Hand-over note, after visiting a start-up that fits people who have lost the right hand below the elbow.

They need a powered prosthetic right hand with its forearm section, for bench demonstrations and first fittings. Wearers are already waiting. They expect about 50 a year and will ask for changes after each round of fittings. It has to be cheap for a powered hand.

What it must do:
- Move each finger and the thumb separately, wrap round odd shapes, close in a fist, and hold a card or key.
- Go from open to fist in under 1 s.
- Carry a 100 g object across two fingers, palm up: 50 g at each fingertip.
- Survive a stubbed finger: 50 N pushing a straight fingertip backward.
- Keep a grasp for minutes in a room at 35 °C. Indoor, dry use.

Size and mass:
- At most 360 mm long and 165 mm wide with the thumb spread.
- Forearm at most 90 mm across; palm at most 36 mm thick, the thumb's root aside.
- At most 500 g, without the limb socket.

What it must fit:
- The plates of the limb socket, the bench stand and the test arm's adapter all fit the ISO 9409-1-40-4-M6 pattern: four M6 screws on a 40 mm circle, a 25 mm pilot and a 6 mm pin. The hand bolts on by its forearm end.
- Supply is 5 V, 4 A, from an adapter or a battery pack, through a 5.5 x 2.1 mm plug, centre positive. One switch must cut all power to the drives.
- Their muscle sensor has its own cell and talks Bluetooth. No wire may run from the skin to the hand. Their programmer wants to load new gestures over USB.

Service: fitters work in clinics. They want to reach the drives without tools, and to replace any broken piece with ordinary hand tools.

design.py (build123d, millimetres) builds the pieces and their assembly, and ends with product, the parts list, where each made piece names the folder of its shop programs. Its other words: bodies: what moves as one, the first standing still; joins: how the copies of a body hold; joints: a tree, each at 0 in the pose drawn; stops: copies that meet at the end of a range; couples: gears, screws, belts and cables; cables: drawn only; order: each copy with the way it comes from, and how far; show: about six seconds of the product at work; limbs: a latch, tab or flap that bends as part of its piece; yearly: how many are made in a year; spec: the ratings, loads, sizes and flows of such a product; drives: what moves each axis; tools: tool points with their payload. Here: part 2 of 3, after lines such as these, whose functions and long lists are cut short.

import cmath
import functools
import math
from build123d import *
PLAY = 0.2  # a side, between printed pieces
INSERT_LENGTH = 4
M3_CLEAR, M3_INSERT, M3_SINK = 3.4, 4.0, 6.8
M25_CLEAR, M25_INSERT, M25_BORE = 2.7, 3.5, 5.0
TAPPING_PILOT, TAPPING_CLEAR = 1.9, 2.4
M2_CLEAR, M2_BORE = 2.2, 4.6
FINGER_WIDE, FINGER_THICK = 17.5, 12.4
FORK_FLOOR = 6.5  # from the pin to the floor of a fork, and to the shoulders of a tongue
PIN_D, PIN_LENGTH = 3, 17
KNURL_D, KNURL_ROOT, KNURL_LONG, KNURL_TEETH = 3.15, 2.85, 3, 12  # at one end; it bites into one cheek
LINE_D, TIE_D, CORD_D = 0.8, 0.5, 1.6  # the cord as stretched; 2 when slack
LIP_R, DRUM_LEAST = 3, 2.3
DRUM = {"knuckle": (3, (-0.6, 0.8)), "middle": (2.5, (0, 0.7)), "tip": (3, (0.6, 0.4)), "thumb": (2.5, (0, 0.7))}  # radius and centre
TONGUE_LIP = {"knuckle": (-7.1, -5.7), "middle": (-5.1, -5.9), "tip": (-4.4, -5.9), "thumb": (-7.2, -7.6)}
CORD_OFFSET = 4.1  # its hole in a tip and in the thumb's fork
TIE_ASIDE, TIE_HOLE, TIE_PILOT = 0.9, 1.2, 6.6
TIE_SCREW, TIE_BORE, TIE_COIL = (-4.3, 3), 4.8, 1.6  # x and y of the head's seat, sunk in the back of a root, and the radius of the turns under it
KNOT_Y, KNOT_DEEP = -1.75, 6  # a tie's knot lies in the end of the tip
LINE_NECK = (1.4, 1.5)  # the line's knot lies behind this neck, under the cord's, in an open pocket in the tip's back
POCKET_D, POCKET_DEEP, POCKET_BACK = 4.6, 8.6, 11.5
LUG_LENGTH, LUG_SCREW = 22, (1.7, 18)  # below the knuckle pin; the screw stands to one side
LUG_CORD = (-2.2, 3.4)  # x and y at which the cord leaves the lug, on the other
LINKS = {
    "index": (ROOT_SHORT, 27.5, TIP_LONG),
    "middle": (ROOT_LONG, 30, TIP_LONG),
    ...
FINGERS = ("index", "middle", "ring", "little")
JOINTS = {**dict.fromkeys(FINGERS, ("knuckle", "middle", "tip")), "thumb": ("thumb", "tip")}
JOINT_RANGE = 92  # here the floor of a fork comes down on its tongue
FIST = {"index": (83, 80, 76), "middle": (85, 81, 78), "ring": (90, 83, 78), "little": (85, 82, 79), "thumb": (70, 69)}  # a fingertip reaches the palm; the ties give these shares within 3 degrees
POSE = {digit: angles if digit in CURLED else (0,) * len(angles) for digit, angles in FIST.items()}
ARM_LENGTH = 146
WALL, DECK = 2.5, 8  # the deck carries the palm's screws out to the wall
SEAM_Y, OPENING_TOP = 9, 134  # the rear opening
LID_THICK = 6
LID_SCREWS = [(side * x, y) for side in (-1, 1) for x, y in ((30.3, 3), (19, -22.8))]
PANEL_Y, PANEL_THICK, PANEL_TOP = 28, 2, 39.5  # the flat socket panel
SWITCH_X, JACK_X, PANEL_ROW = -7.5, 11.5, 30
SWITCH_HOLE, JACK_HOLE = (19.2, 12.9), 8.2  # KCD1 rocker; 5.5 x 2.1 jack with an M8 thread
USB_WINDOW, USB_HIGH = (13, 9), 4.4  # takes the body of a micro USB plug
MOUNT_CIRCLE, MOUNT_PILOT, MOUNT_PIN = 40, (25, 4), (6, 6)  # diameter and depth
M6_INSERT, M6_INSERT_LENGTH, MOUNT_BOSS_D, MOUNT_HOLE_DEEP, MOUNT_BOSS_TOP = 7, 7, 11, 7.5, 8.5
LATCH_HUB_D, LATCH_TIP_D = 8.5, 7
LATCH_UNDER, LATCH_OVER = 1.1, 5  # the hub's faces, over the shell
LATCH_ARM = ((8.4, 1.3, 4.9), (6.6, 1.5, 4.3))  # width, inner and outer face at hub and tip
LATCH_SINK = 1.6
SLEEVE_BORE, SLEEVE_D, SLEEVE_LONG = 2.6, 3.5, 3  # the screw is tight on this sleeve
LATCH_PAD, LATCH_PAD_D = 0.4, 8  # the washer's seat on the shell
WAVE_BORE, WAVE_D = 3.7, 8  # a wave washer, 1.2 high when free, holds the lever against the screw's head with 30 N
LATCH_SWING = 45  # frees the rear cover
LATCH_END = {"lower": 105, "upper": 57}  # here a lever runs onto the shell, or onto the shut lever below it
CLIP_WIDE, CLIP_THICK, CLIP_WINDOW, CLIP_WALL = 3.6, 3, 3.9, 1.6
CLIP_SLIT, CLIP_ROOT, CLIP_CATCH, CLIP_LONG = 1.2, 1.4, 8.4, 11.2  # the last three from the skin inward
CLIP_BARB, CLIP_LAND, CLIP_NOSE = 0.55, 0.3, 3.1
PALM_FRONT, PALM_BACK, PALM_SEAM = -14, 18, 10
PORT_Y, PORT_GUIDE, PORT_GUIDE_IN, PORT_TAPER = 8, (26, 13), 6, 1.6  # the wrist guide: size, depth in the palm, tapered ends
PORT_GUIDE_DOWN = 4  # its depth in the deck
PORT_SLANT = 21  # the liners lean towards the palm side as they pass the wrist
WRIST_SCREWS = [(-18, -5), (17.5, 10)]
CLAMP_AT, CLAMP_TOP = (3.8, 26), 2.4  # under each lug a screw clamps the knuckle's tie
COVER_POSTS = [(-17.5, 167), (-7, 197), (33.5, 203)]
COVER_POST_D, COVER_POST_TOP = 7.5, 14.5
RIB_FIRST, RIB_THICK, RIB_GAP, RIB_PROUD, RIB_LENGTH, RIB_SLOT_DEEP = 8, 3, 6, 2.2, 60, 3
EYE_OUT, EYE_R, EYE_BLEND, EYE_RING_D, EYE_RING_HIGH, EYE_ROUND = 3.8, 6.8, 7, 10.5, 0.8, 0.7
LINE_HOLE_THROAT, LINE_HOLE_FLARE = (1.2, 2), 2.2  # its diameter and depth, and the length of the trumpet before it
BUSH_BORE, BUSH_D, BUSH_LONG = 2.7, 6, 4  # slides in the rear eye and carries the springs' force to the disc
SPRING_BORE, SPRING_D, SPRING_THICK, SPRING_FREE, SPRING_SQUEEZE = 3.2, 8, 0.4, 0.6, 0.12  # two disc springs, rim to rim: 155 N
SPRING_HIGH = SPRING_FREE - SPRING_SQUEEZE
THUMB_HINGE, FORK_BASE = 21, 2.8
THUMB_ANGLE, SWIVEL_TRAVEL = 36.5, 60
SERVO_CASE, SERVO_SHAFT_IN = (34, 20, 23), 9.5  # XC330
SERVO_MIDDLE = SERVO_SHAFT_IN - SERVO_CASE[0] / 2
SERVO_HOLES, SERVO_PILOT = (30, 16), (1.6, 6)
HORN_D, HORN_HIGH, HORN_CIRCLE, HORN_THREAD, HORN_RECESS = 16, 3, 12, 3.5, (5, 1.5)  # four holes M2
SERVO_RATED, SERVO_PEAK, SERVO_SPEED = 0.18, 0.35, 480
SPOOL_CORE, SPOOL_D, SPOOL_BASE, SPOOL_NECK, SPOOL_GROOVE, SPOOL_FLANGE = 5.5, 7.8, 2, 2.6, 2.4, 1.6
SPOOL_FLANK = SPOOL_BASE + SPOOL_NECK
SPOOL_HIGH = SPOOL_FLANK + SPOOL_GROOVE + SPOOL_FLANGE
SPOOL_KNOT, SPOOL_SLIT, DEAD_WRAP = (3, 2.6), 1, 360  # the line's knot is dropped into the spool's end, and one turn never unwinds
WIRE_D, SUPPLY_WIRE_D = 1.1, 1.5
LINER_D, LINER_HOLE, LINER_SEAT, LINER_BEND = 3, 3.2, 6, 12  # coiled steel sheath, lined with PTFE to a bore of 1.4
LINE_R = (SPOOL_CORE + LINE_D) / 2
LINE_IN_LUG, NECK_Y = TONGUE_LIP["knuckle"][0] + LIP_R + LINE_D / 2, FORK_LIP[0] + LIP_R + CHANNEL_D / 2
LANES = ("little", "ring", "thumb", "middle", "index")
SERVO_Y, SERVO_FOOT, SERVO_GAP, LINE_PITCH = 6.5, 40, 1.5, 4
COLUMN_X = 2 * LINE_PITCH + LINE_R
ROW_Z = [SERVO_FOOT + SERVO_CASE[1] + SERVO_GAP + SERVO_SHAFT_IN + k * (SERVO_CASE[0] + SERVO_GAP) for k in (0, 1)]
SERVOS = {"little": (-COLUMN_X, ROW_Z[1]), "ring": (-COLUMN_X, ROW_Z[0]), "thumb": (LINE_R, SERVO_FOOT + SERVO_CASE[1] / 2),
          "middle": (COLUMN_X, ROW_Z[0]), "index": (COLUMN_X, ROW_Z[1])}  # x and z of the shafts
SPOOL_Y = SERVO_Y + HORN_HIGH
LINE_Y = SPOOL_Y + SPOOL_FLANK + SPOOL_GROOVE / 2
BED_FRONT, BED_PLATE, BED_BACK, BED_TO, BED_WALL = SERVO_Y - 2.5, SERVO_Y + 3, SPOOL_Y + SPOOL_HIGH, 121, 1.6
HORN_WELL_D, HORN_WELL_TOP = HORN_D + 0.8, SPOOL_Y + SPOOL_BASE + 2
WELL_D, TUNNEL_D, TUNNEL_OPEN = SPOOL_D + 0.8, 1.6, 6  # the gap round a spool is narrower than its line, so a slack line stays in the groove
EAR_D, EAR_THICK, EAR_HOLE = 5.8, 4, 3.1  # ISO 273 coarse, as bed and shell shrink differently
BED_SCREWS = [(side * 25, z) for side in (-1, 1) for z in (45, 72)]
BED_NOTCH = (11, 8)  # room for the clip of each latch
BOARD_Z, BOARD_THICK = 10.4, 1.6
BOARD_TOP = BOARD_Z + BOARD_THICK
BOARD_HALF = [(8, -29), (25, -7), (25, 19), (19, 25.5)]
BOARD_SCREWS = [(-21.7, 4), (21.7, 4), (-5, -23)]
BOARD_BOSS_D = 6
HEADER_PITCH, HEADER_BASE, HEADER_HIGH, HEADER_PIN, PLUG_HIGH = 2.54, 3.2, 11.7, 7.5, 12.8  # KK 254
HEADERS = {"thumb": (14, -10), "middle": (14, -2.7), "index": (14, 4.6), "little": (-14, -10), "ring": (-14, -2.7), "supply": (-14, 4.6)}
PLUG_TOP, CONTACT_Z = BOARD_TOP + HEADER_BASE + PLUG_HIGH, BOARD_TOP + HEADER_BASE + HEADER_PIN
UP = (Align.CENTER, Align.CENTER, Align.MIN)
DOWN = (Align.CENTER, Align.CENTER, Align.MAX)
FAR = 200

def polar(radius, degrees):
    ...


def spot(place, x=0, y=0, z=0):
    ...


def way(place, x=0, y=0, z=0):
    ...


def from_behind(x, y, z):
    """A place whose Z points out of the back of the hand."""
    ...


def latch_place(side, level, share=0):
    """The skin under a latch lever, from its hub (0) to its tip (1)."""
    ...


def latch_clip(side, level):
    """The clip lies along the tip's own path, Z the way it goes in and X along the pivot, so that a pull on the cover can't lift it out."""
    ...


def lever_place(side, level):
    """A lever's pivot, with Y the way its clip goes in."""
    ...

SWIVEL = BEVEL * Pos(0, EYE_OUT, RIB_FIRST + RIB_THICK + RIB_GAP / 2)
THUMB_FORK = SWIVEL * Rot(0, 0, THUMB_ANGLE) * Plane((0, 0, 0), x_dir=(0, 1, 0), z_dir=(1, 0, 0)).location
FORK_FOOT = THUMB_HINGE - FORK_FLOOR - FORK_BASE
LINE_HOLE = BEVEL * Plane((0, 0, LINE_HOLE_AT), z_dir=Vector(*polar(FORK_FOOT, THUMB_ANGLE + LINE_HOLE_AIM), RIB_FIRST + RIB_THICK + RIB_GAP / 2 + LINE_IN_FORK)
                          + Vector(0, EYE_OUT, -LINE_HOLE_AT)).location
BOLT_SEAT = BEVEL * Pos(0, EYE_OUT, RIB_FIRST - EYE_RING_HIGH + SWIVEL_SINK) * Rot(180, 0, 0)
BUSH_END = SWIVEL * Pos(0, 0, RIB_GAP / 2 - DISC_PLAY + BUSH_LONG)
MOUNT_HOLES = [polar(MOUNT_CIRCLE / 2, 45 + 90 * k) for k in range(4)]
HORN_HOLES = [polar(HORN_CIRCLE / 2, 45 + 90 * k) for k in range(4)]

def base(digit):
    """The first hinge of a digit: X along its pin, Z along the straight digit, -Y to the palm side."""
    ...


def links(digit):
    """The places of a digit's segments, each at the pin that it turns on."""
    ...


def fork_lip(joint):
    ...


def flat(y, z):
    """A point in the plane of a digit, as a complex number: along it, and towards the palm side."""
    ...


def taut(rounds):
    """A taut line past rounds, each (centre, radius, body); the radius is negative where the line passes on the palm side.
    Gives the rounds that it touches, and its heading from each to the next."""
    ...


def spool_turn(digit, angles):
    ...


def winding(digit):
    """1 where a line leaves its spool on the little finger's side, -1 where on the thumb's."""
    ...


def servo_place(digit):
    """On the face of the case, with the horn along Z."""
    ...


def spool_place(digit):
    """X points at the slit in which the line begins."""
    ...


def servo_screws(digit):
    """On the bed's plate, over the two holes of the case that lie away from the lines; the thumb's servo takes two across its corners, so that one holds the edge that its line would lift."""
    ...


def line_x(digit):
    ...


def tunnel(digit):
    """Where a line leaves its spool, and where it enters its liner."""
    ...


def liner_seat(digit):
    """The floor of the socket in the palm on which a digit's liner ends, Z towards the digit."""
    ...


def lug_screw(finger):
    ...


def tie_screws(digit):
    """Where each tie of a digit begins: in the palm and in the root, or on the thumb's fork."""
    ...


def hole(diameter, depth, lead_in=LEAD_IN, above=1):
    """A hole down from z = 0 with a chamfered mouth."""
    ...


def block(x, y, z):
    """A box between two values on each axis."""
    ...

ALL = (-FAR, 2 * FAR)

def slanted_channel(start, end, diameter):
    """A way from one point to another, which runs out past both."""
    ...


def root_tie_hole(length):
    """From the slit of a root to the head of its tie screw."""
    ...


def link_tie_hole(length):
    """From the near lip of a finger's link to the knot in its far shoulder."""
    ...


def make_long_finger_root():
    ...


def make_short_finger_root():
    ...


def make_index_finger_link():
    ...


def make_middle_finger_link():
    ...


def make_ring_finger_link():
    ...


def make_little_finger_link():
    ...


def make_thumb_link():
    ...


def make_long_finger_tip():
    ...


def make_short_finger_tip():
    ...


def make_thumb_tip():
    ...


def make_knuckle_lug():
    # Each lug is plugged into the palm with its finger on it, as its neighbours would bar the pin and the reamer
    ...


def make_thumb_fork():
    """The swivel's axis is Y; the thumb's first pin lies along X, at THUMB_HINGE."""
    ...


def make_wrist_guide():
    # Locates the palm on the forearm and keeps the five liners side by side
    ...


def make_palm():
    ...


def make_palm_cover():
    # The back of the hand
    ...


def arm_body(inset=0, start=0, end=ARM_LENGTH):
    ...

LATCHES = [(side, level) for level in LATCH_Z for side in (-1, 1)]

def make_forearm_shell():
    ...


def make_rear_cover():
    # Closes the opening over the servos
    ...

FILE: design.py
def make_end_lid():
    # The floor of the forearm, with the mounting face, the socket panel and the board's bosses
    with BuildPart() as room:
        add(arm_body(WALL, LID_THICK, PANEL_TOP + 1))
        add(block(ALL, (PANEL_Y - PANEL_THICK, FAR), ALL), mode=Mode.SUBTRACT)
    with BuildPart() as lid:
        add(arm_body(0, 0, PANEL_TOP))
        add([block(ALL, (-FAR, SEAM_Y + PLAY), ALL), block(ALL, (PANEL_Y, FAR), (LID_THICK, FAR))], mode=Mode.SUBTRACT)
        add(room.part, mode=Mode.SUBTRACT)
        add(arm_body(WALL + PLAY, 0, LID_THICK))
        with Locations(*[(x, y, LID_THICK) for x, y in BOARD_SCREWS]):
            Cylinder(BOARD_BOSS_D / 2, BOARD_Z - LID_THICK, align=UP)
        with Locations(*[(x, y, BOARD_Z) for x, y in BOARD_SCREWS]):
            add(hole(TAPPING_PILOT, 6, 0.3), mode=Mode.SUBTRACT)
        with Locations(*MOUNT_HOLES, (0, MOUNT_CIRCLE / 2)):
            Cylinder(MOUNT_BOSS_D / 2, MOUNT_BOSS_TOP, align=UP)
        for size, places in (((M6_INSERT, MOUNT_HOLE_DEEP), MOUNT_HOLES), (MOUNT_PILOT, [(0, 0)]), (MOUNT_PIN, [(0, MOUNT_CIRCLE / 2)])):
            with Locations(*[Pos(x, y, 0) * Rot(180, 0, 0) for x, y in places]):
                add(hole(*size), mode=Mode.SUBTRACT)
        with Locations(*[Pos(x, y, 0) * Rot(180, 0, 0) for x, y in LID_SCREWS]):
            CounterSinkHole(M3_CLEAR / 2, M3_SINK / 2, depth=LID_THICK, counter_sink_angle=90)
        with BuildSketch(Plane.XZ.offset(-PANEL_Y)):
            with Locations((SWITCH_X, PANEL_ROW)):
                Rectangle(*SWITCH_HOLE)
            with Locations((JACK_X, PANEL_ROW)):
                Circle(JACK_HOLE / 2)
            with Locations((0, BOARD_TOP + USB_HIGH)):
                Rectangle(*USB_WINDOW)
        extrude(amount=PANEL_THICK, mode=Mode.SUBTRACT)
    return lid.part


def latch_lever(level):
    """The lever on the thumb's side, about its pivot: it winds up and back round the forearm, and its tip bears on the rear cover."""
    def along(share):
        return lever_place(1, level).inverse() * latch_place(1, level, share)

    with BuildPart() as lever:
        for share in (k / 6 for k in range(7)):
            wide, under, over = (hub + (tip - hub) * share for hub, tip in zip(*LATCH_ARM))
            out, ahead = way(along(share), z=1), along(share + 0.01).position - along(share - 0.01).position
            with BuildSketch(Plane(along(share).position, x_dir=out, z_dir=ahead - out * ahead.dot(out))):
                with Locations(((under + over) / 2, 0)):
                    Rectangle(over - under, wide)
        loft()
        with Locations((0, 0, LATCH_UNDER)):
            Cylinder(LATCH_HUB_D / 2, LATCH_OVER - LATCH_UNDER, align=UP)
        # The pad and the clip under the tip
        with Locations(along(1)):
            Cylinder(LATCH_TIP_D / 2, LATCH_ARM[1][2] + 0.15, align=UP)
        with BuildSketch(Plane(lever_place(1, level).inverse() * latch_clip(1, level) * Rot(90, 0, 0))):
            side, crest = CLIP_WIDE / 2, CLIP_CATCH + CLIP_BARB
            half = [(side, -side), (side, CLIP_CATCH), (side + CLIP_BARB, crest), (side + CLIP_BARB, crest + CLIP_LAND), (CLIP_NOSE / 2, CLIP_LONG)]
            Polygon(*half, *[(-x, y) for x, y in reversed(half)], align=None)
            with Locations((0, CLIP_LONG)):
                SlotOverall(2 * (CLIP_LONG - CLIP_ROOT + CLIP_SLIT / 2), CLIP_SLIT, rotation=90, mode=Mode.SUBTRACT)
        extrude(amount=CLIP_THICK / 2, both=True)
        with Locations((0, 0, LATCH_OVER)):
            CounterBoreHole(SLEEVE_D / 2 + PLAY / 2, M25_BORE / 2, LATCH_SINK, depth=LATCH_OVER)
    return lever.part


def mirrored_lever(level):
    with BuildPart() as lever:
        add(latch_lever(level))
        mirror(about=Plane.YZ, mode=Mode.REPLACE)
    return lever.part


def make_lower_right_latch_lever():
    return latch_lever("lower")


def make_upper_right_latch_lever():
    return latch_lever("upper")


def make_lower_left_latch_lever():
    return mirrored_lever("lower")


def make_upper_left_latch_lever():
    return mirrored_lever("upper")


# ================================================================ drives
def make_servo_bed():
    """The servos sit in shallow pockets in its front, open to the air. Each spool turns in a well of the spine on its back, from which a straight tunnel leads to the liner's socket."""
    front, plate = Plane.XZ.offset(-BED_FRONT), Plane.XZ.offset(-BED_PLATE)
    half, top, rim = COLUMN_X + SERVO_CASE[1] / 2 + PLAY + BED_WALL, ROW_Z[1] - SERVO_SHAFT_IN + SERVO_CASE[0] + PLAY + BED_WALL, WELL_D / 2 + BED_WALL
    with BuildPart() as bed:
        with BuildSketch(front):
            with Locations((0, SERVO_FOOT)):
                RectangleRounded(2 * half, top - SERVO_FOOT, BED_WALL, align=(Align.CENTER, Align.MIN))
            for x, z in BED_SCREWS:
                with Locations((x / 2, z)):
                    SlotCenterToCenter(abs(x), EAR_D)
        extrude(amount=BED_FRONT - BED_PLATE)
        with BuildSketch(plate):
            with Locations(*SERVOS.values()):
                Circle(HORN_WELL_D / 2 + BED_WALL)
        extrude(amount=BED_PLATE - HORN_WELL_TOP - BED_WALL)
        with BuildSketch(plate):
            foot, side = SERVOS["thumb"][1], line_x(LANES[-1]) + LINER_HOLE / 2 + BED_WALL
            Polygon((-rim / 2, foot), (rim, foot), (side, ROW_Z[0]), (side, BED_TO), (-side, BED_TO), (-side, ROW_Z[0]), align=None)
            with Locations(*SERVOS.values()):
                Circle(rim)
        extrude(amount=BED_PLATE - BED_BACK)
        with Locations(*[servo_place(digit) * Pos(SERVO_MIDDLE, 0, 0) for digit in SERVOS]):
            Box(SERVO_CASE[0] + 2 * PLAY, SERVO_CASE[1] + 2 * PLAY, SERVO_CASE[2], align=DOWN, mode=Mode.SUBTRACT)
        chamfer([e for wire in bed.faces().sort_by(Axis.Y)[0].inner_wires() for e in wire.edges()], 0.3)
        with BuildSketch(front):
            with Locations(*[(side * half, spot(latch_clip(side, level), z=CLIP_CATCH - CLIP_WALL).Z) for side, level in LATCHES]):
                RectangleRounded(*BED_NOTCH, BED_WALL)
        extrude(amount=BED_FRONT - BED_PLATE, mode=Mode.SUBTRACT)
        for digit in SERVOS:
            start, end = tunnel(digit)
            with Locations(servo_place(digit) * Rot(180, 0, 0)):
                add(hole(HORN_WELL_D, HORN_WELL_TOP - SERVO_Y, 0.3, 0.1), mode=Mode.SUBTRACT)
            with Locations(servo_place(digit) * Pos(0, 0, HORN_WELL_TOP - SERVO_Y) * Rot(180, 0, 0)):
                add(hole(WELL_D, BED_BACK - HORN_WELL_TOP, 0.3, 0.1), mode=Mode.SUBTRACT)
            with Locations(end + Vector(0, 0, LINER_SEAT)):
                add(hole(LINER_HOLE, LINER_SEAT, 0.2), mode=Mode.SUBTRACT)
            # The tunnel begins open to the back, where the line is lifted out to be knotted
            along = Plane(start, x_dir=(0, 1, 0), z_dir=end - start)
            with BuildSketch(along):
                SlotCenterPoint((BED_BACK - LINE_Y, 0), (0, 0), TUNNEL_D)
            extrude(amount=TUNNEL_OPEN, mode=Mode.SUBTRACT)
            add(slanted_channel(start, end, TUNNEL_D), mode=Mode.SUBTRACT)
            with Locations(*servo_screws(digit)):
                Box(M2_BORE, M2_BORE, BED_BACK - BED_PLATE, align=UP, mode=Mode.SUBTRACT)
                Cylinder(M2_CLEAR / 2, BED_PLATE - SERVO_Y, align=DOWN, mode=Mode.SUBTRACT)
        with Locations(*[from_behind(x, BED_FRONT + EAR_THICK, z) for x, z in BED_SCREWS]):
            Box(EAR_D, EAR_D, BED_PLATE - BED_FRONT, align=UP, mode=Mode.SUBTRACT)
            Cylinder(EAR_HOLE / 2, EAR_THICK, align=DOWN, mode=Mode.SUBTRACT)
    return bed.part


def make_spool():
    core, rim, flange, spigot = SPOOL_CORE / 2, SPOOL_D / 2, SPOOL_HIGH - SPOOL_FLANGE, (HORN_RECESS[0] - PLAY) / 2
    with BuildPart() as spool:
        with BuildSketch(Plane.XZ) as outline:
            Polygon((0, -1), (spigot - 0.3, -1), (spigot, -0.7), (spigot, 0), (HORN_D / 2, 0), (HORN_D / 2, SPOOL_BASE), (rim, SPOOL_BASE), (rim, SPOOL_FLANK),
                    (core, SPOOL_FLANK), (core, flange), (rim, flange), (rim, SPOOL_HIGH), (0, SPOOL_HIGH), align=None)
            fillet([v for v in outline.vertices() if abs(v.X - core) < 0.01], LINE_D / 2)
        revolve(axis=Axis.Z)
        with Locations(*HORN_HOLES):
            Hole(M2_CLEAR / 2)
        with Locations((0, 0, SPOOL_HIGH)):
            Cylinder(SPOOL_KNOT[0] / 2, SPOOL_KNOT[1], align=DOWN, mode=Mode.SUBTRACT)
            Box(SPOOL_D, SPOOL_SLIT, SPOOL_KNOT[1], align=(Align.MIN, Align.CENTER, Align.MAX), mode=Mode.SUBTRACT)
    return spool.part


def board_outline():
    return BOARD_HALF + [(-x, y) for x, y in reversed(BOARD_HALF)]


def make_controller_board():
    with BuildPart() as board:
        with BuildSketch():
            Polygon(*board_outline(), align=None)
            with Locations(*BOARD_SCREWS):
                Circle(M25_CLEAR / 2, mode=Mode.SUBTRACT)
        extrude(amount=BOARD_THICK)
    return board.part


# ================================================================ bought parts
def make_servo_case():
    with BuildPart() as case:
        with BuildSketch():
            with Locations((SERVO_MIDDLE, 0)):
                RectangleRounded(*SERVO_CASE[:2], 2)
        extrude(amount=-SERVO_CASE[2])
        CounterBoreHole(3.03, HORN_D / 2 + 0.2, 1.1, depth=7)
        with Locations((SERVO_MIDDLE, 0)):
            with GridLocations(*SERVO_HOLES, 2, 2):
                Hole(SERVO_PILOT[0] / 2, SERVO_PILOT[1])
    return case.part


def make_servo_output():
    with BuildPart() as output:
        Cylinder(HORN_D / 2, HORN_HIGH + 1, align=DOWN)
        Cylinder(3, HORN_HIGH + 6.9, align=DOWN)
        Hole(HORN_RECESS[0] / 2, HORN_RECESS[1])
        with Locations(*HORN_HOLES):
            Hole(1, HORN_THREAD)
    return output.part


def screw(d, length, head, key=0, tip=None):
    """head: radius and height of its outline, from the shank up; key: the hexagon socket, or none for a cross recess."""
    point, taper = tip or (0.38 * d, 0.12 * d)
    top = head[-1][1]
    with BuildPart() as body:
        with BuildSketch(Plane.XZ):
            Polygon((0, -length), (point, -length), (d / 2, taper - length), *head, (0, top), align=None)
        revolve(axis=Axis.Z)
        with BuildSketch(Plane.XY.offset(top)):
            if key:
                RegularPolygon(key / 2, 6, major_radius=False)
            else:
                Rectangle(2.2, 0.5)
                Rectangle(0.5, 2.2)
        extrude(amount=-0.4 * d, mode=Mode.SUBTRACT)
    return body.part


def cap_screw(d, length, head_d, key):
    return screw(d, length, [(d / 2, 0), (head_d / 2, 0), (head_d / 2, 0.9 * d), (head_d / 2 - 0.25, d)], key)


def button_screw(length):
    return screw(2.5, length, [(1.25, 0), (2.35, 0), (2.35, 0.2), (2.15, 0.55), (0.95, 1.4)], 1.5)


def tapping_screw(length):
    return screw(2.2, length, [(1.1, 0), (2.1, 0), (2.1, 1.05), (1.4, 1.8)], tip=(0.2, 1.75))


def servo_screw():
    return screw(2, 8, [(1, 0), (1.9, 0), (1.9, 0.96), (1.3, 1.66)], tip=(0.2, 1.6))


def pan_screw():
    return screw(2, 5, [(1, 0), (2, 0), (2, 0.72), (1.2, 1.6)])


def countersunk_screw(length):
    return screw(3, length, [(1.5, -1.86), (3.36, 0)], 2)


def ring(bore, outside, length, align=DOWN):
    with BuildPart() as body:
        Cylinder(outside / 2, length, align=align)
        Hole(bore / 2)
    return body.part


def make_disc_spring():
    """As squeezed, with its inner rim down."""
    with BuildPart() as spring:
        with BuildSketch(Plane.XZ):
            Polygon((SPRING_BORE / 2, 0), (SPRING_D / 2, SPRING_HIGH - SPRING_THICK), (SPRING_D / 2, SPRING_HIGH), (SPRING_BORE / 2, SPRING_THICK), align=None)
        revolve(axis=Axis.Z)
    return spring.part


def make_swivel_nut():
    with BuildPart() as nut:
        with BuildSketch():
            RegularPolygon(2.5, 6, major_radius=False)
        extrude(amount=2)
        with Locations((0, 0, 2)):
            Cone(2.35, 2, 0.75, align=UP)
        Hole(2.5 / 2)
    return nut.part


def make_hinge_pin():
    with BuildPart() as pin:
        Cylinder(PIN_D / 2, PIN_LENGTH - KNURL_LONG, align=UP)
        chamfer(pin.edges().group_by(Axis.Z)[0], 0.3)
        with BuildSketch(Plane.XY.offset(PIN_LENGTH - KNURL_LONG)):
            Polygon(*[polar((KNURL_D, KNURL_ROOT)[k % 2] / 2, k * 180 / KNURL_TEETH) for k in range(2 * KNURL_TEETH)], align=None)
        extrude(amount=KNURL_LONG)
    return pin.part


def make_power_jack():
    with BuildPart() as jack:
        Cylinder(5, 2, align=UP)
        Cylinder(4, 8, align=DOWN)
        Cylinder(3.25, 9, align=DOWN)
        with Locations((0, 0, 2)):
            Hole(2.85, 9)
        with Locations((0, 0, -7)):
            Cylinder(1, 8, align=UP)
        with Locations((-2.5, 0, -9), (2.5, 0, -9)):
            Box(0.5, 2.5, 4, align=DOWN)
    return jack.part


def make_jack_nut():
    with BuildPart() as nut:
        with BuildSketch():
            RegularPolygon(6.5, 6, major_radius=False, rotation=30)
            Circle(4, mode=Mode.SUBTRACT)
        extrude(amount=4)
    return nut.part


def make_power_switch():
    with BuildPart() as switch:
        Box(21, 15, 2, align=UP)
        Box(19, 12.7, 11, align=DOWN)
        with BuildSketch(Plane.XZ):
            Polygon((-8.3, 2), (8.3, 2), (8.3, 5.1), (0, 3.1), (-8.3, 3.1), align=None)
        extrude(amount=5, both=True)
        # Two barbs spring out behind the panel
        with BuildSketch(Plane.XZ):
            Polygon((9.5, -6), (10, -PANEL_THICK), (9.5, -PANEL_THICK), align=None)
            mirror(about=Plane.YZ)
        extrude(amount=2, both=True)
        with Locations((-3.5, 0, -11), (3.5, 0, -11)):
            Box(0.8, 4.8, 6.1, align=DOWN)
    return switch.part


def header(poles):
    """A keyed KK 254 header; its wall carries the ramp that holds the plug."""
    with BuildPart() as body:
        Box(poles * HEADER_PITCH, 5.8, HEADER_BASE, align=UP)
        with BuildSketch(Plane.YZ):
            Polygon((-2.9, 0), (-2.1, 0), (-2.1, 7), (-1.7, 8), (-2.1, HEADER_HIGH), (-2.9, HEADER_HIGH), align=None)
        extrude(amount=(poles - 1) * HEADER_PITCH / 2, both=True)
        with GridLocations(HEADER_PITCH, 0, poles, 1):
            Box(0.64, 0.64, HEADER_BASE + HEADER_PIN, align=UP)
    return body.part


def plug(poles):
    with BuildPart() as body:
        with BuildSketch(Plane.YZ):
            Polygon((-1.6, 0), (3, 0), (3, PLUG_HIGH), (-1.6, PLUG_HIGH), (-1.6, 4.6), (-2.05, 3.5), align=None)
        extrude(amount=poles * HEADER_PITCH / 2, both=True)
        with GridLocations(HEADER_PITCH, 0, poles, 1):
            Box(0.64, 0.64, PLUG_HIGH, align=UP, mode=Mode.SUBTRACT)
            with Locations((0, 0, HEADER_PIN)):
                Box(1.8, 1.8, PLUG_HIGH, align=UP, mode=Mode.SUBTRACT)
    return body.part


def pins(digit):
    return [place * Rot(0, 90, 0) * Pos(0, 0, -PIN_LENGTH / 2) for place in links(digit)]


if __name__ == "__main__":
    long_root, short_root = make_long_finger_root(), make_short_finger_root()
    long_tip, short_tip, lug = make_long_finger_tip(), make_short_finger_tip(), make_knuckle_lug()
    case, output, spool, pin = make_servo_case(), make_servo_output(), make_spool(), make_hinge_pin()
    m3_insert, m25_insert = ring(3, M3_INSERT, INSERT_LENGTH), ring(2.5, M25_INSERT, INSERT_LENGTH)
    wave_washer, sleeve = ring(WAVE_BORE, WAVE_D, LATCH_UNDER - LATCH_PAD, UP), ring(SLEEVE_BORE, SLEEVE_D, SLEEVE_LONG)
    m6_insert, spring = ring(6, M6_INSERT, M6_INSERT_LENGTH), make_disc_spring()
    frame_screw, cover_screw = cap_screw(3, 14, 5.5, 2.5), countersunk_screw(10)
    m25_screw, horn_screw, case_screw = button_screw(8), pan_screw(), servo_screw()
    long_tapping, short_tapping = tapping_screw(9.5), tapping_screw(6.5)
    servo_header, servo_plug = header(3), plug(3)
    flip = Rot(180, 0, 0)
    assembly = Compound(children=[
        Location() * make_forearm_shell(),  # Forearm shell-1
        Location() * make_rear_cover(),  # Rear cover-1
        Location() * make_end_lid(),  # End lid-1
        Location() * make_palm(),  # Palm-1
        Location() * make_palm_cover(),  # Palm cover-1
        lever_place(-1, "lower") * make_lower_left_latch_lever(),  # Lower left latch lever-1
        lever_place(1, "lower") * make_lower_right_latch_lever(),  # Lower right latch lever-1
        lever_place(-1, "upper") * make_upper_left_latch_lever(),  # Upper left latch lever-1
        lever_place(1, "upper") * make_upper_right_latch_lever(),  # Upper right latch lever-1
        *[base(finger) * lug for finger in FINGERS],  # Knuckle lug
        *[links(finger)[0] * long_root for finger in ("middle", "ring")],  # Long finger root
        *[links(finger)[0] * short_root for finger in ("index", "little")],  # Short finger root
        links("index")[1] * make_index_finger_link(),  # Index finger link-1
        links("middle")[1] * make_middle_finger_link(),  # Middle finger link-1
        links("ring")[1] * make_ring_finger_link(),  # Ring finger link-1
        links("little")[1] * make_little_finger_link(),  # Little finger link-1
        *[links(finger)[2] * long_tip for finger in ("index", "middle")],  # Long finger tip
        *[links(finger)[2] * short_tip for finger in ("ring", "little")],  # Short finger tip
        THUMB_FORK * make_thumb_fork(),  # Thumb fork-1
        links("thumb")[0] * make_thumb_link(),  # Thumb link-1
        links("thumb")[1] * make_thumb_tip(),  # Thumb tip-1
        *[place * pin for digit in LINKS for place in pins(digit)],  # Hinge pin
        Location() * make_servo_bed(),  # Servo bed-1
        Pos(0, PORT_Y, ARM_LENGTH) * make_wrist_guide(),  # Wrist guide-1
        *[servo_place(digit) * case for digit in LINKS],  # Servo case
        *[spool_place(digit) * output for digit in LINKS],  # Servo output
        *[spool_place(digit) * spool for digit in LINKS],  # Spool
        *[spool_place(digit) * Pos(x, y, SPOOL_BASE) * horn_screw for digit in LINKS for x, y in HORN_HOLES],  # Horn screw
        *[place * case_screw for digit in LINKS for place in servo_screws(digit)],  # Servo screw

        *[lug_screw(finger) * long_tapping for finger in FINGERS],  # Lug screw
        *[place * Pos(0, 0, TIE_D) * short_tapping for digit in LINKS for place in tie_screws(digit)],  # Tie screw
        *[from_behind(x, BED_FRONT + EAR_THICK, z) * m25_screw for x, z in BED_SCREWS],  # Bed screw
        *[from_behind(x, BED_FRONT, z) * m25_insert for x, z in BED_SCREWS],  # Bed insert
        *[Pos(x, y, ARM_LENGTH - DECK) * flip * frame_screw for x, y in WRIST_SCREWS],  # Wrist screw
        *[Pos(x, y, ARM_LENGTH) * flip * m3_insert for x, y in WRIST_SCREWS],  # Wrist insert
        *[Pos(x, y, 0) * flip * cover_screw for x, y in LID_SCREWS],  # Lid screw
        *[Pos(x, y, LID_THICK) * flip * m3_insert for x, y in LID_SCREWS],  # Lid insert
        *[Pos(x, y, 0) * flip * m6_insert for x, y in MOUNT_HOLES],  # Mount insert
        *[from_behind(x, PALM_BACK, z) * cover_screw for x, z in COVER_POSTS],  # Cover screw
        *[from_behind(x, COVER_POST_TOP, z) * m3_insert for x, z in COVER_POSTS],  # Cover insert
        *[latch_place(*latch) * Pos(0, 0, LATCH_PAD + SLEEVE_LONG) * m25_screw for latch in LATCHES],  # Latch screw
        *[latch_place(*latch) * Pos(0, 0, LATCH_PAD) * m25_insert for latch in LATCHES],  # Latch insert
        *[latch_place(*latch) * Pos(0, 0, LATCH_PAD) * wave_washer for latch in LATCHES],  # Latch washer
        *[latch_place(*latch) * Pos(0, 0, LATCH_PAD + SLEEVE_LONG) * sleeve for latch in LATCHES],  # Latch sleeve
        BOLT_SEAT * button_screw(16),  # Swivel screw-1
        BUSH_END * ring(BUSH_BORE, BUSH_D, BUSH_LONG),  # Swivel bush-1
        *[BUSH_END * place * spring for place in (Location(), Pos(0, 0, 2 * SPRING_HIGH) * flip)],  # Swivel spring
        BUSH_END * Pos(0, 0, 2 * SPRING_HIGH) * make_swivel_nut(),  # Swivel nut-1
        Pos(0, 0, BOARD_Z) * make_controller_board(),  # Controller board-1
        *[Pos(x, y, BOARD_TOP) * short_tapping for x, y in BOARD_SCREWS],  # Board screw
        *[Pos(*HEADERS[digit], BOARD_TOP) * servo_header for digit in LINKS],  # Servo header
        *[Pos(*HEADERS[digit], BOARD_TOP + HEADER_BASE) * servo_plug for digit in LINKS],  # Servo plug
        Pos(*HEADERS["supply"], BOARD_TOP) * header(2),  # Supply header-1
        Pos(*HEADERS["supply"], BOARD_TOP + HEADER_BASE) * plug(2),  # Supply plug-1
        from_behind(JACK_X, PANEL_Y, PANEL_ROW) * make_power_jack(),  # Power jack-1
        from_behind(JACK_X, PANEL_Y - PANEL_THICK, PANEL_ROW) * flip * make_jack_nut(),  # Jack nut-1
        from_behind(SWITCH_X, PANEL_Y, PANEL_ROW) * make_power_switch(),  # Power switch-1
    ])


# ================================================================ the product
GREEN = "#7cc400 plastic"
PRINTED = ["Forearm shell", "Rear cover", "End lid", "Palm", "Palm cover", "Knuckle lug", "Long finger root", "Short finger root", "Index finger link",
           "Middle finger link", "Ring finger link", "Little finger link", "Long finger tip", "Short finger tip", "Thumb link", "Thumb tip",
           "Wrist guide"]
# Without a face to lie on: nylon powder, dyed to match.
SINTERED = ["Thumb fork", "Spool", "Lower left latch lever", "Lower right latch lever", "Upper left latch lever", "Upper right latch lever"]
SERVO = "XC330-M288 bus servo 5 V, stall 0.93 N m at 1.8 A, metal gears 288:1, ball bearings, 360 degree magnetic encoder, current limit, thermal cut-out, with its horn"
BLACK_STEEL, LINE_COLOUR = "blackened steel", "#2f4a14 plastic"

pieces = {
    **{name: {"folder": name.lower().replace(" ", "_"), "material": "PA12" if name in SINTERED else "PETG", "finish": GREEN} for name in PRINTED + SINTERED},
    "Servo bed": {"folder": "servo_bed", "material": "ASA", "finish": GREEN},  # it carries the warm servos
    "Controller board": {"folder": "controller_board", "material": "FR4", "finish": "green plastic"},
    "Servo case": {"bought": SERVO, "finish": "black plastic", "material": "PBT-GF30", "grams": 20.5},
    "Servo output": {"bought": SERVO, "finish": "aluminium", "material": "aluminium 6061-T6", "grams": 2.5,
                     "threads": [{"male": False, "d": 2, "pitch": 0.4, "from": [x, y, 0], "to": [x, y, -HORN_THREAD]} for x, y in HORN_HOLES]},
    "Hinge pin": {"bought": "hardened hinge pin 3 x 17, one end knurled 3.15 x 3", "material": "42CrMo4", "finish": BLACK_STEEL, "grams": 0.94},
    "Latch washer": {"bought": "wave washer 3.7 x 8 x 0.25, 1.2 high", "material": "spring steel", "finish": BLACK_STEEL, "grams": 0.08},
    "Latch sleeve": {"bought": "spacer sleeve 2.6 x 3.5 x 3", "material": "brass", "finish": "brass", "grams": 0.11},
    "Swivel screw": {"bought": "ISO7380 M2.5x16", "finish": BLACK_STEEL},
    "Swivel bush": {"bought": "spacer sleeve 2.7 x 6 x 4", "material": "brass", "finish": "brass", "grams": 0.77},
    "Swivel spring": {"bought": "disc spring washer 8 x 3.2 x 0.4, 0.6 high", "material": "spring steel", "finish": BLACK_STEEL, "grams": 0.13},
    "Swivel nut": {"bought": "ISO10511 M2.5", "finish": BLACK_STEEL},  # it sets the friction: half a turn from touching
    "Horn screw": {"bought": "ISO7045 M2x5", "finish": BLACK_STEEL},
    **{name: {"bought": "ISO7380 M2.5x8", "finish": BLACK_STEEL} for name in ("Latch screw", "Bed screw")},
    "Wrist screw": {"bought": "ISO4762 M3x14", "finish": BLACK_STEEL},
    **{name: {"bought": "ISO10642 M3x10", "finish": BLACK_STEEL} for name in ("Lid screw", "Cover screw")},
    "Servo screw": {"bought": "TAPPING 2x8"},
    "Lug screw": {"bought": "TAPPING 2.2x9.5"},
    **{name: {"bought": "TAPPING 2.2x6.5"} for name in ("Board screw", "Tie screw")},
    **{name: {"bought": "INSERT M3x4"} for name in ("Wrist insert", "Lid insert", "Cover insert")},
    **{name: {"bought": "INSERT M2.5x4"} for name in ("Latch insert", "Bed insert")},
    "Mount insert": {"bought": "INSERT M6x7"},
    "Servo header": {"bought": "KK 254 keyed header, 3 pins, 4 A", "material": "PA6", "finish": "white plastic", "grams": 0.4},
    "Servo plug": {"bought": "KK 254 keyed plug, 3 poles, 4 A", "material": "PA6", "finish": "white plastic", "grams": 0.5},
    "Supply header": {"bought": "KK 254 keyed header, 2 pins, 4 A", "material": "PA6", "finish": "white plastic", "grams": 0.3},
    "Supply plug": {"bought": "KK 254 keyed plug, 2 poles, 4 A", "material": "PA6", "finish": "white plastic", "grams": 0.4},
    "Power jack": {"bought": "JACK 5.5x2.1"},
    "Jack nut": {"bought": "ISO4035 M8x1"},
    "Power switch": {"bought": "SWITCH rocker"},
}

NUMBER = {digit: k + 1 for k, digit in enumerate(LINKS)}
SEGMENTS = {
    "index": ["Short finger root-1", "Index finger link-1", "Long finger tip-1"],
    "middle": ["Long finger root-1", "Middle finger link-1", "Long finger tip-2"],
    "ring": ["Long finger root-2", "Ring finger link-1", "Short finger tip-1"],
    "little": ["Short finger root-2", "Little finger link-1", "Short finger tip-2"],
    "thumb": ["Thumb link-1", "Thumb tip-1"],
}
LATCH_NAMES = [f"{level} {'left' if side < 0 else 'right'} latch" for side, level in LATCHES]
LEVERS = [f"{name.capitalize()} lever-1" for name in LATCH_NAMES]


def copies(name, last, first=1):
    return [f"{name}-{k}" for k in range(first, last + 1)]


def digit_bodies(digit):
    """The body that carries a digit, and the digit's own from root to tip."""
    return ["thumb fork", "thumb root", "thumb tip"] if digit == "thumb" else ["frame", f"{digit} root", f"{digit} link", f"{digit} tip"]


def digit_joints(digit):
    return ["thumb root joint", "thumb tip joint"] if digit == "thumb" else [f"{digit} knuckle", f"{digit} middle joint", f"{digit} tip joint"]


def digit_pins(digit):
    """Each pin, with the fork that it is pressed into and that fork's body."""
    first, own, parts = 3 * NUMBER[digit] - 2, digit_bodies(digit), SEGMENTS[digit]
    forks = [("Thumb fork-1", own[0]), (parts[1], own[2])] if digit == "thumb" else [(parts[0], own[1]), (parts[0], own[1]), (parts[2], own[3])]
    return [(f"Hinge pin-{first + k}", *fork) for k, fork in enumerate(forks)]


def digit_tie_screws(digit):
    """One for each joint that drives the next, on the body before that joint."""
    return [f"Tie screw-{2 * NUMBER[digit] - 1 + k}" for k in range(len(JOINTS[digit]) - 1)]


def horn_screws(digit):
    return copies("Horn screw", len(HORN_HOLES) * NUMBER[digit], len(HORN_HOLES) * (NUMBER[digit] - 1) + 1)


def hinge(name, on, moves, place, axis, limits, **more):
    return {"name": name, "type": "hinge", "on": on, "moves": moves, "at": place.position, "axis": way(place, *axis), "range": limits, **more}


bodies = {"frame": [], "thumb fork": ["Thumb fork-1"], "rear cover": ["Rear cover-1"]}
joints, couples, drives, stops, joins, limbs = [], [], [], [], [], []

#   155 N x 0.3 x (5.8 at the rib + 2.3 at the bush) holds 0.38 N m. The fork's corner meets the ribs at one end, its tooth the end of the pocket at the other.
corner = Vector(FORK_FOOT, -FINGER_WIDE / 2)
SWIVEL_BACK = math.degrees(math.asin((RIB_PROUD - EYE_OUT) / corner.length) - math.atan2(corner.Y, corner.X)) - THUMB_ANGLE
joints.append(hinge("thumb swivel", "frame", "thumb fork", SWIVEL, (0, 0, 1), [round(SWIVEL_BACK, 1), SWIVEL_TRAVEL], holds_by=["Thumb fork-1", "Palm-1"]))
stops += [{"joint": "thumb swivel", "at": end, "between": ["Thumb fork-1", "Palm-1"]} for end in joints[-1]["range"]]

for digit, n in NUMBER.items():
    own, servo, travel, wound = digit_bodies(digit), f"{digit} servo", spool_turn(digit, FIST[digit]), spool_turn(digit, POSE[digit])
    bodies.update({body: [part] for body, part in zip(own[1:], SEGMENTS[digit])})
    bodies[f"{digit} spool"] = [f"Servo output-{n}", f"Spool-{n}", *horn_screws(digit)]
    bodies[own[-3]].append(digit_tie_screws(digit)[-1])
    for pin_name, fork, body in digit_pins(digit):
        bodies[body].append(pin_name)
        joins.append([pin_name, fork, "press"])
    # A servo can make many turns; its range here is the controller's, from straight to a fist. Its stored zero takes up the line's slack.
    joints.append(hinge(servo, "frame", f"{digit} spool", spool_place(digit), (0, 0, -winding(digit)), [-wound, travel - wound]))
    drives.append({"joint": servo, "by": [f"Servo case-{n}", f"Servo output-{n}"], "rated": SERVO_RATED, "peak": SERVO_PEAK, "speed": SERVO_SPEED})
    parts, leader, led = ["Thumb fork-1" if digit == "thumb" else f"Knuckle lug-{n}", *SEGMENTS[digit]], servo, travel
    for k, (name, place) in enumerate(zip(digit_joints(digit), links(digit))):
        joints.append(hinge(name, own[k], own[k + 1], place, (1, 0, 0), [-POSE[digit][k], JOINT_RANGE - POSE[digit][k]]))
        stops += [{"joint": name, "at": end, "between": parts[k:k + 2]} for end in joints[-1]["range"]]
        couples.append({"follows": name, "drive": leader, "ratio": FIST[digit][k] / led, "cable": True})
        leader, led = name, FIST[digit][k]

for k, (name, lever, (side, level)) in enumerate(zip(LATCH_NAMES, LEVERS, LATCHES)):
    bodies[name] = [lever]
    # A lower lever passes the forearm's end at 87 degrees, so its last stretch is free only off the table.
    more, meets = ({"lifted": True}, "Forearm shell-1") if level == "lower" else ({}, LEVERS[k - 2])
    clip, prongs = lever_place(side, level).inverse() * latch_clip(side, level), {}
    for prong, way_out in ((f"{name} inner prong", -1), (f"{name} outer prong", 1)):
        ends = [spot(clip, way_out * x, y, z) for x, y, z in ((0, -CLIP_THICK, CLIP_ROOT + 1), (CLIP_WIDE, CLIP_THICK, CLIP_LONG + 1))]
        root = latch_clip(side, level) * Pos(way_out * (CLIP_WIDE + CLIP_SLIT) / 4, 0, CLIP_ROOT + 1)
        prongs[prong] = round(math.degrees(math.atan2(CLIP_SLIT / 2, CLIP_LONG - CLIP_ROOT - 1)), 1)  # here the two prongs meet
        limbs.append({"name": prong, "of": lever, "box": [[f(pair) for pair in zip(*ends)] for f in (min, max)], "at": root.position, "axis": way(root, y=-way_out), "range": [0, prongs[prong]]})
    joints.append(hinge(name, "frame", name, latch_place(side, level), (0, 0, -side), [0, LATCH_END[level]], holds_by=[f"Latch washer-{k + 1}", lever], after=prongs, **more))
    # The far end is a shallow ramp that a forced lever rides up, not a hard stop
    stops += [{"joint": name, "at": 0, "between": [lever, "Rear cover-1"]}, {"joint": name, "at": LATCH_END[level], "between": [lever, meets]}]
joints.append({"name": "rear cover", "type": "slide", "on": "frame", "moves": "rear cover", "at": [0, SEAM_Y, (PANEL_TOP + OPENING_TOP) / 2], "axis": [0, 1, 0],
               "range": [0, 40], "comes_out": True, "after": {name: LATCH_SWING for name in LATCH_NAMES}})

# The knurled inserts are melted in with a hot tip, not pressed in cold
joins += [[insert, "Forearm shell-1", "press"] for insert in copies("Bed insert", 4) + copies("Lid insert", 4) + copies("Latch insert", 4)]
joins += [[insert, "Palm-1", "press"] for insert in copies("Wrist insert", 2) + copies("Cover insert", 3)]
joins += [[insert, "End lid-1", "press"] for insert in copies("Mount insert", 4)]
joins += [[socket, "Controller board-1", "solder"] for socket in copies("Servo header", 5) + ["Supply header-1"]]
joins += [[f"Servo plug-{n}", f"Servo header-{n}", "snap"] for n in NUMBER.values()]
joins += [["Supply plug-1", "Supply header-1", "snap"], ["Power switch-1", "End lid-1", "snap"]]


# ---------------------------------------------------------------- lines, cords and wires
def run(radius, corners):
    """A cable's points along straight runs from corner to corner, with bends of that radius; each corner is (body, point), or (body, point, its own radius)."""
    points = [Vector(corner[1]) for corner in corners]
    ways = [(b - a).normalized() for a, b in zip(points, points[1:])]
    through = [[corners[0][0], points[0], ways[0]]]
    for (body, _, *own), p, a, b in zip(corners[1:], points[1:], ways, ways[1:]):
        reach = (own or [radius])[0] * math.tan(math.radians(a.get_angle(b)) / 2)
        through += [[body, p - a * reach, a], [body, p + b * reach, b]] if reach > 0.3 else [[body, p, (a + b).normalized()]]
    return through + [[corners[-1][0], points[-1], ways[-1]]]


def joint_sides(digit, k):
    """Before and after a digit's joint: the body, and its place at the pin."""
    own, after = digit_bodies(digit), links(digit)[k]
    return [(own[k], after * Rot(-POSE[digit][k], 0, 0)), (own[k + 1], after)]


def joint_rounds(digit, k, d):
    """Near lip, drum and far lip of a joint, for a line of that diameter on its palm side: body, centre and radius."""
    joint = JOINTS[digit][k]
    onward = -1 if joint in ("middle", "thumb") else 1  # here the fork comes before the tongue
    tongue, fork = joint_sides(digit, k)[::onward]
    rounds = [(tongue, TONGUE_LIP[joint], LIP_R + d / 2), (tongue, DRUM[joint][1], -DRUM[joint][0] - d / 2), (fork, fork_lip(joint), LIP_R + d / 2)]
    return [(body, spot(place, 0, y, onward * z), radius) for (body, place), (y, z), radius in rounds[::onward]]


def palm_side(digit, first, last, d, start, end, x=0):
    """The corners of a taut line from start to end, on the palm side of a digit's joints from first to last, x beside its middle."""
    rounds = [(None, start, 0), *[one for k in range(first, last + 1) for one in joint_rounds(digit, k, d)], (None, end, 0)]
    points = [spot(base(digit).inverse(), *centre) for _, centre, _ in rounds]
    touched, ways = taut([(flat(p.Y, p.Z), radius, body) for p, (body, _, radius) in zip(points, rounds)])
    corners = []
    for (centre, radius, body), a, b in zip(touched[1:], ways, ways[1:]):
        corner = centre - 1j * radius * (a + b) / (1 + (b / a).real)
        corners.append((body, spot(base(digit), x, -corner.imag, corner.real), abs(radius)))
    return corners


def back_side(digit, k, d, x=0):
    """Where a cord or tie comes onto the back of a joint's drum, and where it leaves: body, point and heading."""
    (_, centre, radius), lead = joint_rounds(digit, k, d)[1], 0 if POSE[digit][k] else 1
    return [[body, centre + way(place, x, -radius, end * lead), way(place, z=1)] for (body, place), end in zip(joint_sides(digit, k), (-1, 1))]


def in_tip(digit, back, y, x=0):
    """A corner in a digit's tip, so far behind its end."""
    return digit_bodies(digit)[-1], spot(links(digit)[-1], x, y, LINKS[digit][-1] - back)


# Where the liners turn inside the palm; the thumb's swings round in front of its two neighbours.
LINER_WAYS = {"little": (168, []), "ring": (168, []), "thumb": (166, []), "middle": (160, [(11, 1, 178)]), "index": (159, [(20.5, 2, 183)])}


def liner_run(digit):
    """From its socket in the bed through the wrist guide to its socket in the palm."""
    (fans_out, between), lean, seat = LINER_WAYS[digit], math.tan(math.radians(PORT_SLANT)), liner_seat(digit)
    x, port_z, lead = line_x(digit), ARM_LENGTH + (PORT_GUIDE_IN - PORT_GUIDE_DOWN) / 2, LINER_SEAT + (11 if digit == "thumb" else 6)
    corners = [(x, LINE_Y, BED_TO - LINER_SEAT), (x, LINE_Y, port_z - (LINE_Y - PORT_Y) / lean), (x, PORT_Y - (fans_out - port_z) * lean, fans_out), *between, spot(seat, z=-lead), seat.position]
    return run(LINER_BEND, [("frame", p) for p in corners])


# Lines: braided polyethylene, 700 N. A servo pulls 57 N at its rated torque and 111 N at its limit; the liners leave four fifths of that at the digit.
def flexor_line(digit):
    """From its spool up the bed's tunnel, through its liner, and along the palm side of the digit to its tip."""
    wound, sense, (start, end) = DEAD_WRAP + spool_turn(digit, POSE[digit]), winding(digit), tunnel(digit)
    turns, steps, along = [], round(wound / 40), (end - start).normalized()
    for k in range(steps):
        place = spool_place(digit) * Rot(0, 0, sense * wound * k / steps)
        turns.append([f"{digit} spool", spot(place, LINE_R, 0, LINE_Y - SPOOL_Y + LINE_D * (1 - k / steps)), way(place, y=sense)])
    turns += [["frame", start, along], ["frame", end - along * LINER_D, along]]
    corners = [("frame", liner_seat(digit).position)]
    if digit == "thumb":
        corners += [("frame", spot(LINE_HOLE, z=-LINE_HOLE_THROAT[1] / 2))]
    neck = in_tip(digit, POCKET_BACK + POCKET_D / 2 + LINE_NECK[1], NECK_Y, TIE_D / 2)
    corners += [*palm_side(digit, 0, len(JOINTS[digit]) - 1, LINE_D, corners[-1][1], neck[1]), neck, in_tip(digit, POCKET_BACK, NECK_Y, TIE_D / 2)]
    return {"d": LINE_D, "finish": LINE_COLOUR, "through": turns + liner_run(digit)[:-1] + run(3.2 * LINE_D, corners)}


# Ties: the same braid, 300 N, of a fixed length. Each has a stopper knot beyond one joint, and passes behind the joint before, so that this can't close without closing
#   the next; when it meets an object, the tie goes slack and the next wraps on. It is drawn taut with the digit straight, wound twice round its screw and hitched,
#   and the head comes down on these turns alone: 175 N, against 125 N at the servo's limit
def tie(digit, k):
    """From its screw over the back of joint k to the palm side of the next."""
    own, seat, last = digit_bodies(digit), tie_screws(digit)[k], k + 2 == len(JOINTS[digit])
    x = -TIE_ASIDE if last else TIE_ASIDE
    on, off = back_side(digit, k, TIE_D, x)
    if digit == "thumb":
        ways_in = [spot(THUMB_FORK, x, CORD_OFFSET, z) for z in (FORK_FOOT - TIE_D, FORK_FOOT + FORK_BASE)]
    elif last:
        ways_in = [spot(links(digit)[0], *root_tie_hole(LINKS[digit][0])[0])]
    else:
        ways_in = [spot(base(digit), LUG_CORD[0] + x / 2, CLAMP_TOP + TIE_D / 2, -LUG_LENGTH - TIE_D)]
    ahead = spot(seat.inverse(), *ways_in[0])
    leaves = math.degrees(math.atan2(ahead.Y, ahead.X) + math.acos(TIE_COIL / math.hypot(ahead.X, ahead.Y)))
    turn = [[own[k], spot(place, TIE_COIL, 0, TIE_D / 2), way(place, y=-1)] for place in (seat * Rot(0, 0, leaves + back) for back in (270, 180, 90, 0))]
    begin = [(own[k], p) for p in (turn[-1][1], *ways_in, on[1])]
    if last:
        ends = [in_tip(digit, POCKET_BACK + POCKET_D / 2 + LINE_NECK[1], NECK_Y, -LINE_D / 2), in_tip(digit, POCKET_BACK + POCKET_D / 2, NECK_Y, -LINE_D / 2),
                in_tip(digit, POCKET_BACK - 1, KNOT_Y), in_tip(digit, KNOT_DEEP - 1, KNOT_Y)]
    else:
        ends = [(own[2], spot(links(digit)[1], *p)) for p in link_tie_hole(LINKS[digit][1])]
    corners = [off[:2], *palm_side(digit, k + 1, k + 1, TIE_D, off[1], ends[0][1], x), *ends]
    return {"d": TIE_D, "finish": LINE_COLOUR, "through": turn[:-1] + run(3.2 * TIE_D, begin) + run(3.2 * TIE_D, corners)}


# Cords: braided shock cord, stretched by 60% to 3.6 N (1.15 MPa), and 4.8 N in a fist. Each end has a stopper knot, 4 across, behind a hole of 2.4, so nothing
#   has to grip it. A cord that has settled is drawn out of the pocket in the tip's back and knotted again; no cord is glued
def return_cord(digit):
    """From its knot under the lug, or in the open behind the thumb's fork, it runs along the back of the digit and opens it."""
    start = spot(THUMB_FORK, 0, CORD_OFFSET, FORK_FOOT) if digit == "thumb" else spot(base(digit), *LUG_CORD, -LUG_LENGTH)
    through = [point for k in range(len(JOINTS[digit])) for point in back_side(digit, k, CORD_D)]
    ends = [[*in_tip(digit, back, CORD_OFFSET), through[-1][2]] for back in (LINKS[digit][-1] - FORK_FLOOR, POCKET_BACK)]
    return {"d": CORD_D, "finish": "black rubber", "through": [[through[0][0], start, (through[0][1] - start).normalized()], *through, *ends]}


LEADS = {"thumb": (6.5, 3.8), "middle": (11, 5.4), "index": (15.5, 7), "little": (-15.5, 3.8), "ring": (-11, 5.4)}  # x in front of the servos, and height over the plugs
LEAD_COLOURS = ("black rubber", "red rubber", "white rubber")


def servo_wire(digit, k):
    """Wire k (-1 ground, 0 supply, 1 data) of a servo's lead, from its case down past the lower servos to its plug."""
    (x, high), (plug_x, plug_y), z, bend = LEADS[digit], HEADERS[digit], SERVOS[digit][1], 3.3 * WIRE_D
    x, back, over, pole = x + k * (WIRE_D + 0.1), SERVO_Y - SERVO_CASE[2], PLUG_TOP + high, plug_x + k * HEADER_PITCH
    corners = [(x, back, z), (x, back - bend - 0.5, z), (x, back - bend - 0.5, over), (pole, plug_y, over), (pole, plug_y, CONTACT_Z)]
    return {"d": WIRE_D, "finish": LEAD_COLOURS[k + 1], "through": run(bend, [("frame", p) for p in corners])}


def supply_wire(finish, *corners):
    return {"d": SUPPLY_WIRE_D, "finish": finish, "through": run(3.2 * SUPPLY_WIRE_D, [("frame", p) for p in corners])}


# Supply: one rail of 5 V, 4 A at the jack, from a double-insulated adapter on the bench or from a battery pack carried on the limb socket; neither is part of the hand.
#   Centre pin > red wire > rocker switch (6 A, the stop: it cuts all drives) > red wire > supply plug > board: 4 A resettable fuse, polarity MOSFET,
#   suppressor, 1000 uF > servo headers; the sleeve returns by the black wire. Wires 0.34 mm2.
# Logic: the Arduino Nano RP2040 Connect takes 5 V, 0.1 A from that rail through a Schottky diode, or from USB, which therefore can't feed the servos.
# Servos: each has its driver, encoder, current sensing and thermometer in its case, and draws 0.35 A at rated torque, 0.7 A at its limit (3.5 A in all).
#   A three-wire lead (black ground, red 5 V, white data) runs to its keyed header; all five share one half-duplex bus on the Nano's TX and RX.
# Heat: a servo that meets an object squeezes with its limit for 2 s at most, and is then held at two thirds of its rated current; the friction of gears and line
#   keeps the rated grip. Inside the vented forearm, all five then warm their cases by 19 K, and by 32 K at rated current (2.9 W with the logic).
#   At 55 C the controller warns the wearer and eases the current, so that no servo comes to its cut-out at 70 C.
# Sensor: the muscle sensor runs on its own cell and reports by Bluetooth, so no wire leads from the skin to the adapter or to USB. There are no brakes or fans.
# Each servo lead is cut 60 longer than drawn and crimped to its keyed plug, so that the lid comes out with the board still plugged in;
#   that slack lies in front of the servos
SWITCH_TAB_Y, JACK_LUG_Y, SUPPLY_X, SUPPLY_Y = PANEL_Y - 15, PANEL_Y - 13, *HEADERS["supply"]
cables = [
    *[flexor_line(digit) for digit in LINKS],
    *[{"d": LINER_D, "finish": "grey plastic", "through": liner_run(digit)} for digit in LINKS],  # liners
    *[tie(digit, k) for digit in LINKS for k in range(len(JOINTS[digit]) - 1)],
    *[return_cord(digit) for digit in LINKS],
    *[servo_wire(digit, k) for digit in LINKS for k in (-1, 0, 1)],
    supply_wire("red rubber", (JACK_X - 2.75, JACK_LUG_Y + 0.5, PANEL_ROW), (3, SWITCH_TAB_Y + 1, PANEL_ROW), (SWITCH_X + 3.9, SWITCH_TAB_Y + 1, PANEL_ROW)),
    supply_wire("red rubber", (SWITCH_X - 3.5, SWITCH_TAB_Y + 2, PANEL_ROW + 2.4), (SWITCH_X - 3.5, SWITCH_TAB_Y + 2, PANEL_ROW + 8),
                (SUPPLY_X - HEADER_PITCH / 2, SUPPLY_Y, PANEL_ROW + 8), (SUPPLY_X - HEADER_PITCH / 2, SUPPLY_Y, CONTACT_Z)),
    supply_wire("black rubber", (JACK_X + 2.5, JACK_LUG_Y, PANEL_ROW), (JACK_X + 2.5, JACK_LUG_Y - 5, PANEL_ROW), (4, SUPPLY_Y + 3, PANEL_ROW),
                (-4, SUPPLY_Y, PLUG_TOP + 5.5), (SUPPLY_X + HEADER_PITCH / 2, SUPPLY_Y, PLUG_TOP + 5.5), (SUPPLY_X + HEADER_PITCH / 2, SUPPLY_Y, CONTACT_Z)),
]


# ---------------------------------------------------------------- assembly
def put(names, origin, travel):
    return {"put": [names] if isinstance(names, str) else names, "from": origin, "travel": travel}


def digit_group(digit):
    parts, places = SEGMENTS[digit], links(digit)
    steps = [{"put": [parts[-2]]}, put(parts[-1], way(places[-1], z=1), 16)]
    if digit == "thumb":
        steps += [put("Thumb fork-1", way(places[0], z=-1), 16)]
    else:
        steps += [put(parts[0], way(places[0], z=-1), 16), put(f"Knuckle lug-{NUMBER[digit]}", way(base(digit), z=-1), 16)]
    steps += [put([name for name, *_ in digit_pins(digit)], way(places[0], x=1), 20), put(digit_tie_screws(digit)[-1], way(tie_screws(digit)[-1], z=1), 12)]
    return {"group": digit, "steps": steps}


def drive_group(digit):
    n = NUMBER[digit]
    return {"group": f"{digit} drive", "steps": [{"put": [f"Servo case-{n}", f"Servo output-{n}"]}, put(f"Spool-{n}", BEHIND, 10), put(horn_screws(digit), BEHIND, 15)]}


def latch_steps(k):
    """A lever goes on open, and is then swung shut."""
    place, side = latch_place(*LATCHES[k]), LATCHES[k][0]
    out, swing = way(place, z=1), {"at": place.position, "axis": way(place, z=-side), "angle": LATCH_SWING / 3}
    return [put(f"Latch washer-{k + 1}", out, 10), {**put(LEVERS[k], out, 30), "turn": swing}, put(f"Latch sleeve-{k + 1}", out, 10), put(f"Latch screw-{k + 1}", out, 20)]


BEHIND, BEFORE, ABOVE, BELOW = [0, 1, 0], [0, -1, 0], [0, 0, 1], [0, 0, -1]
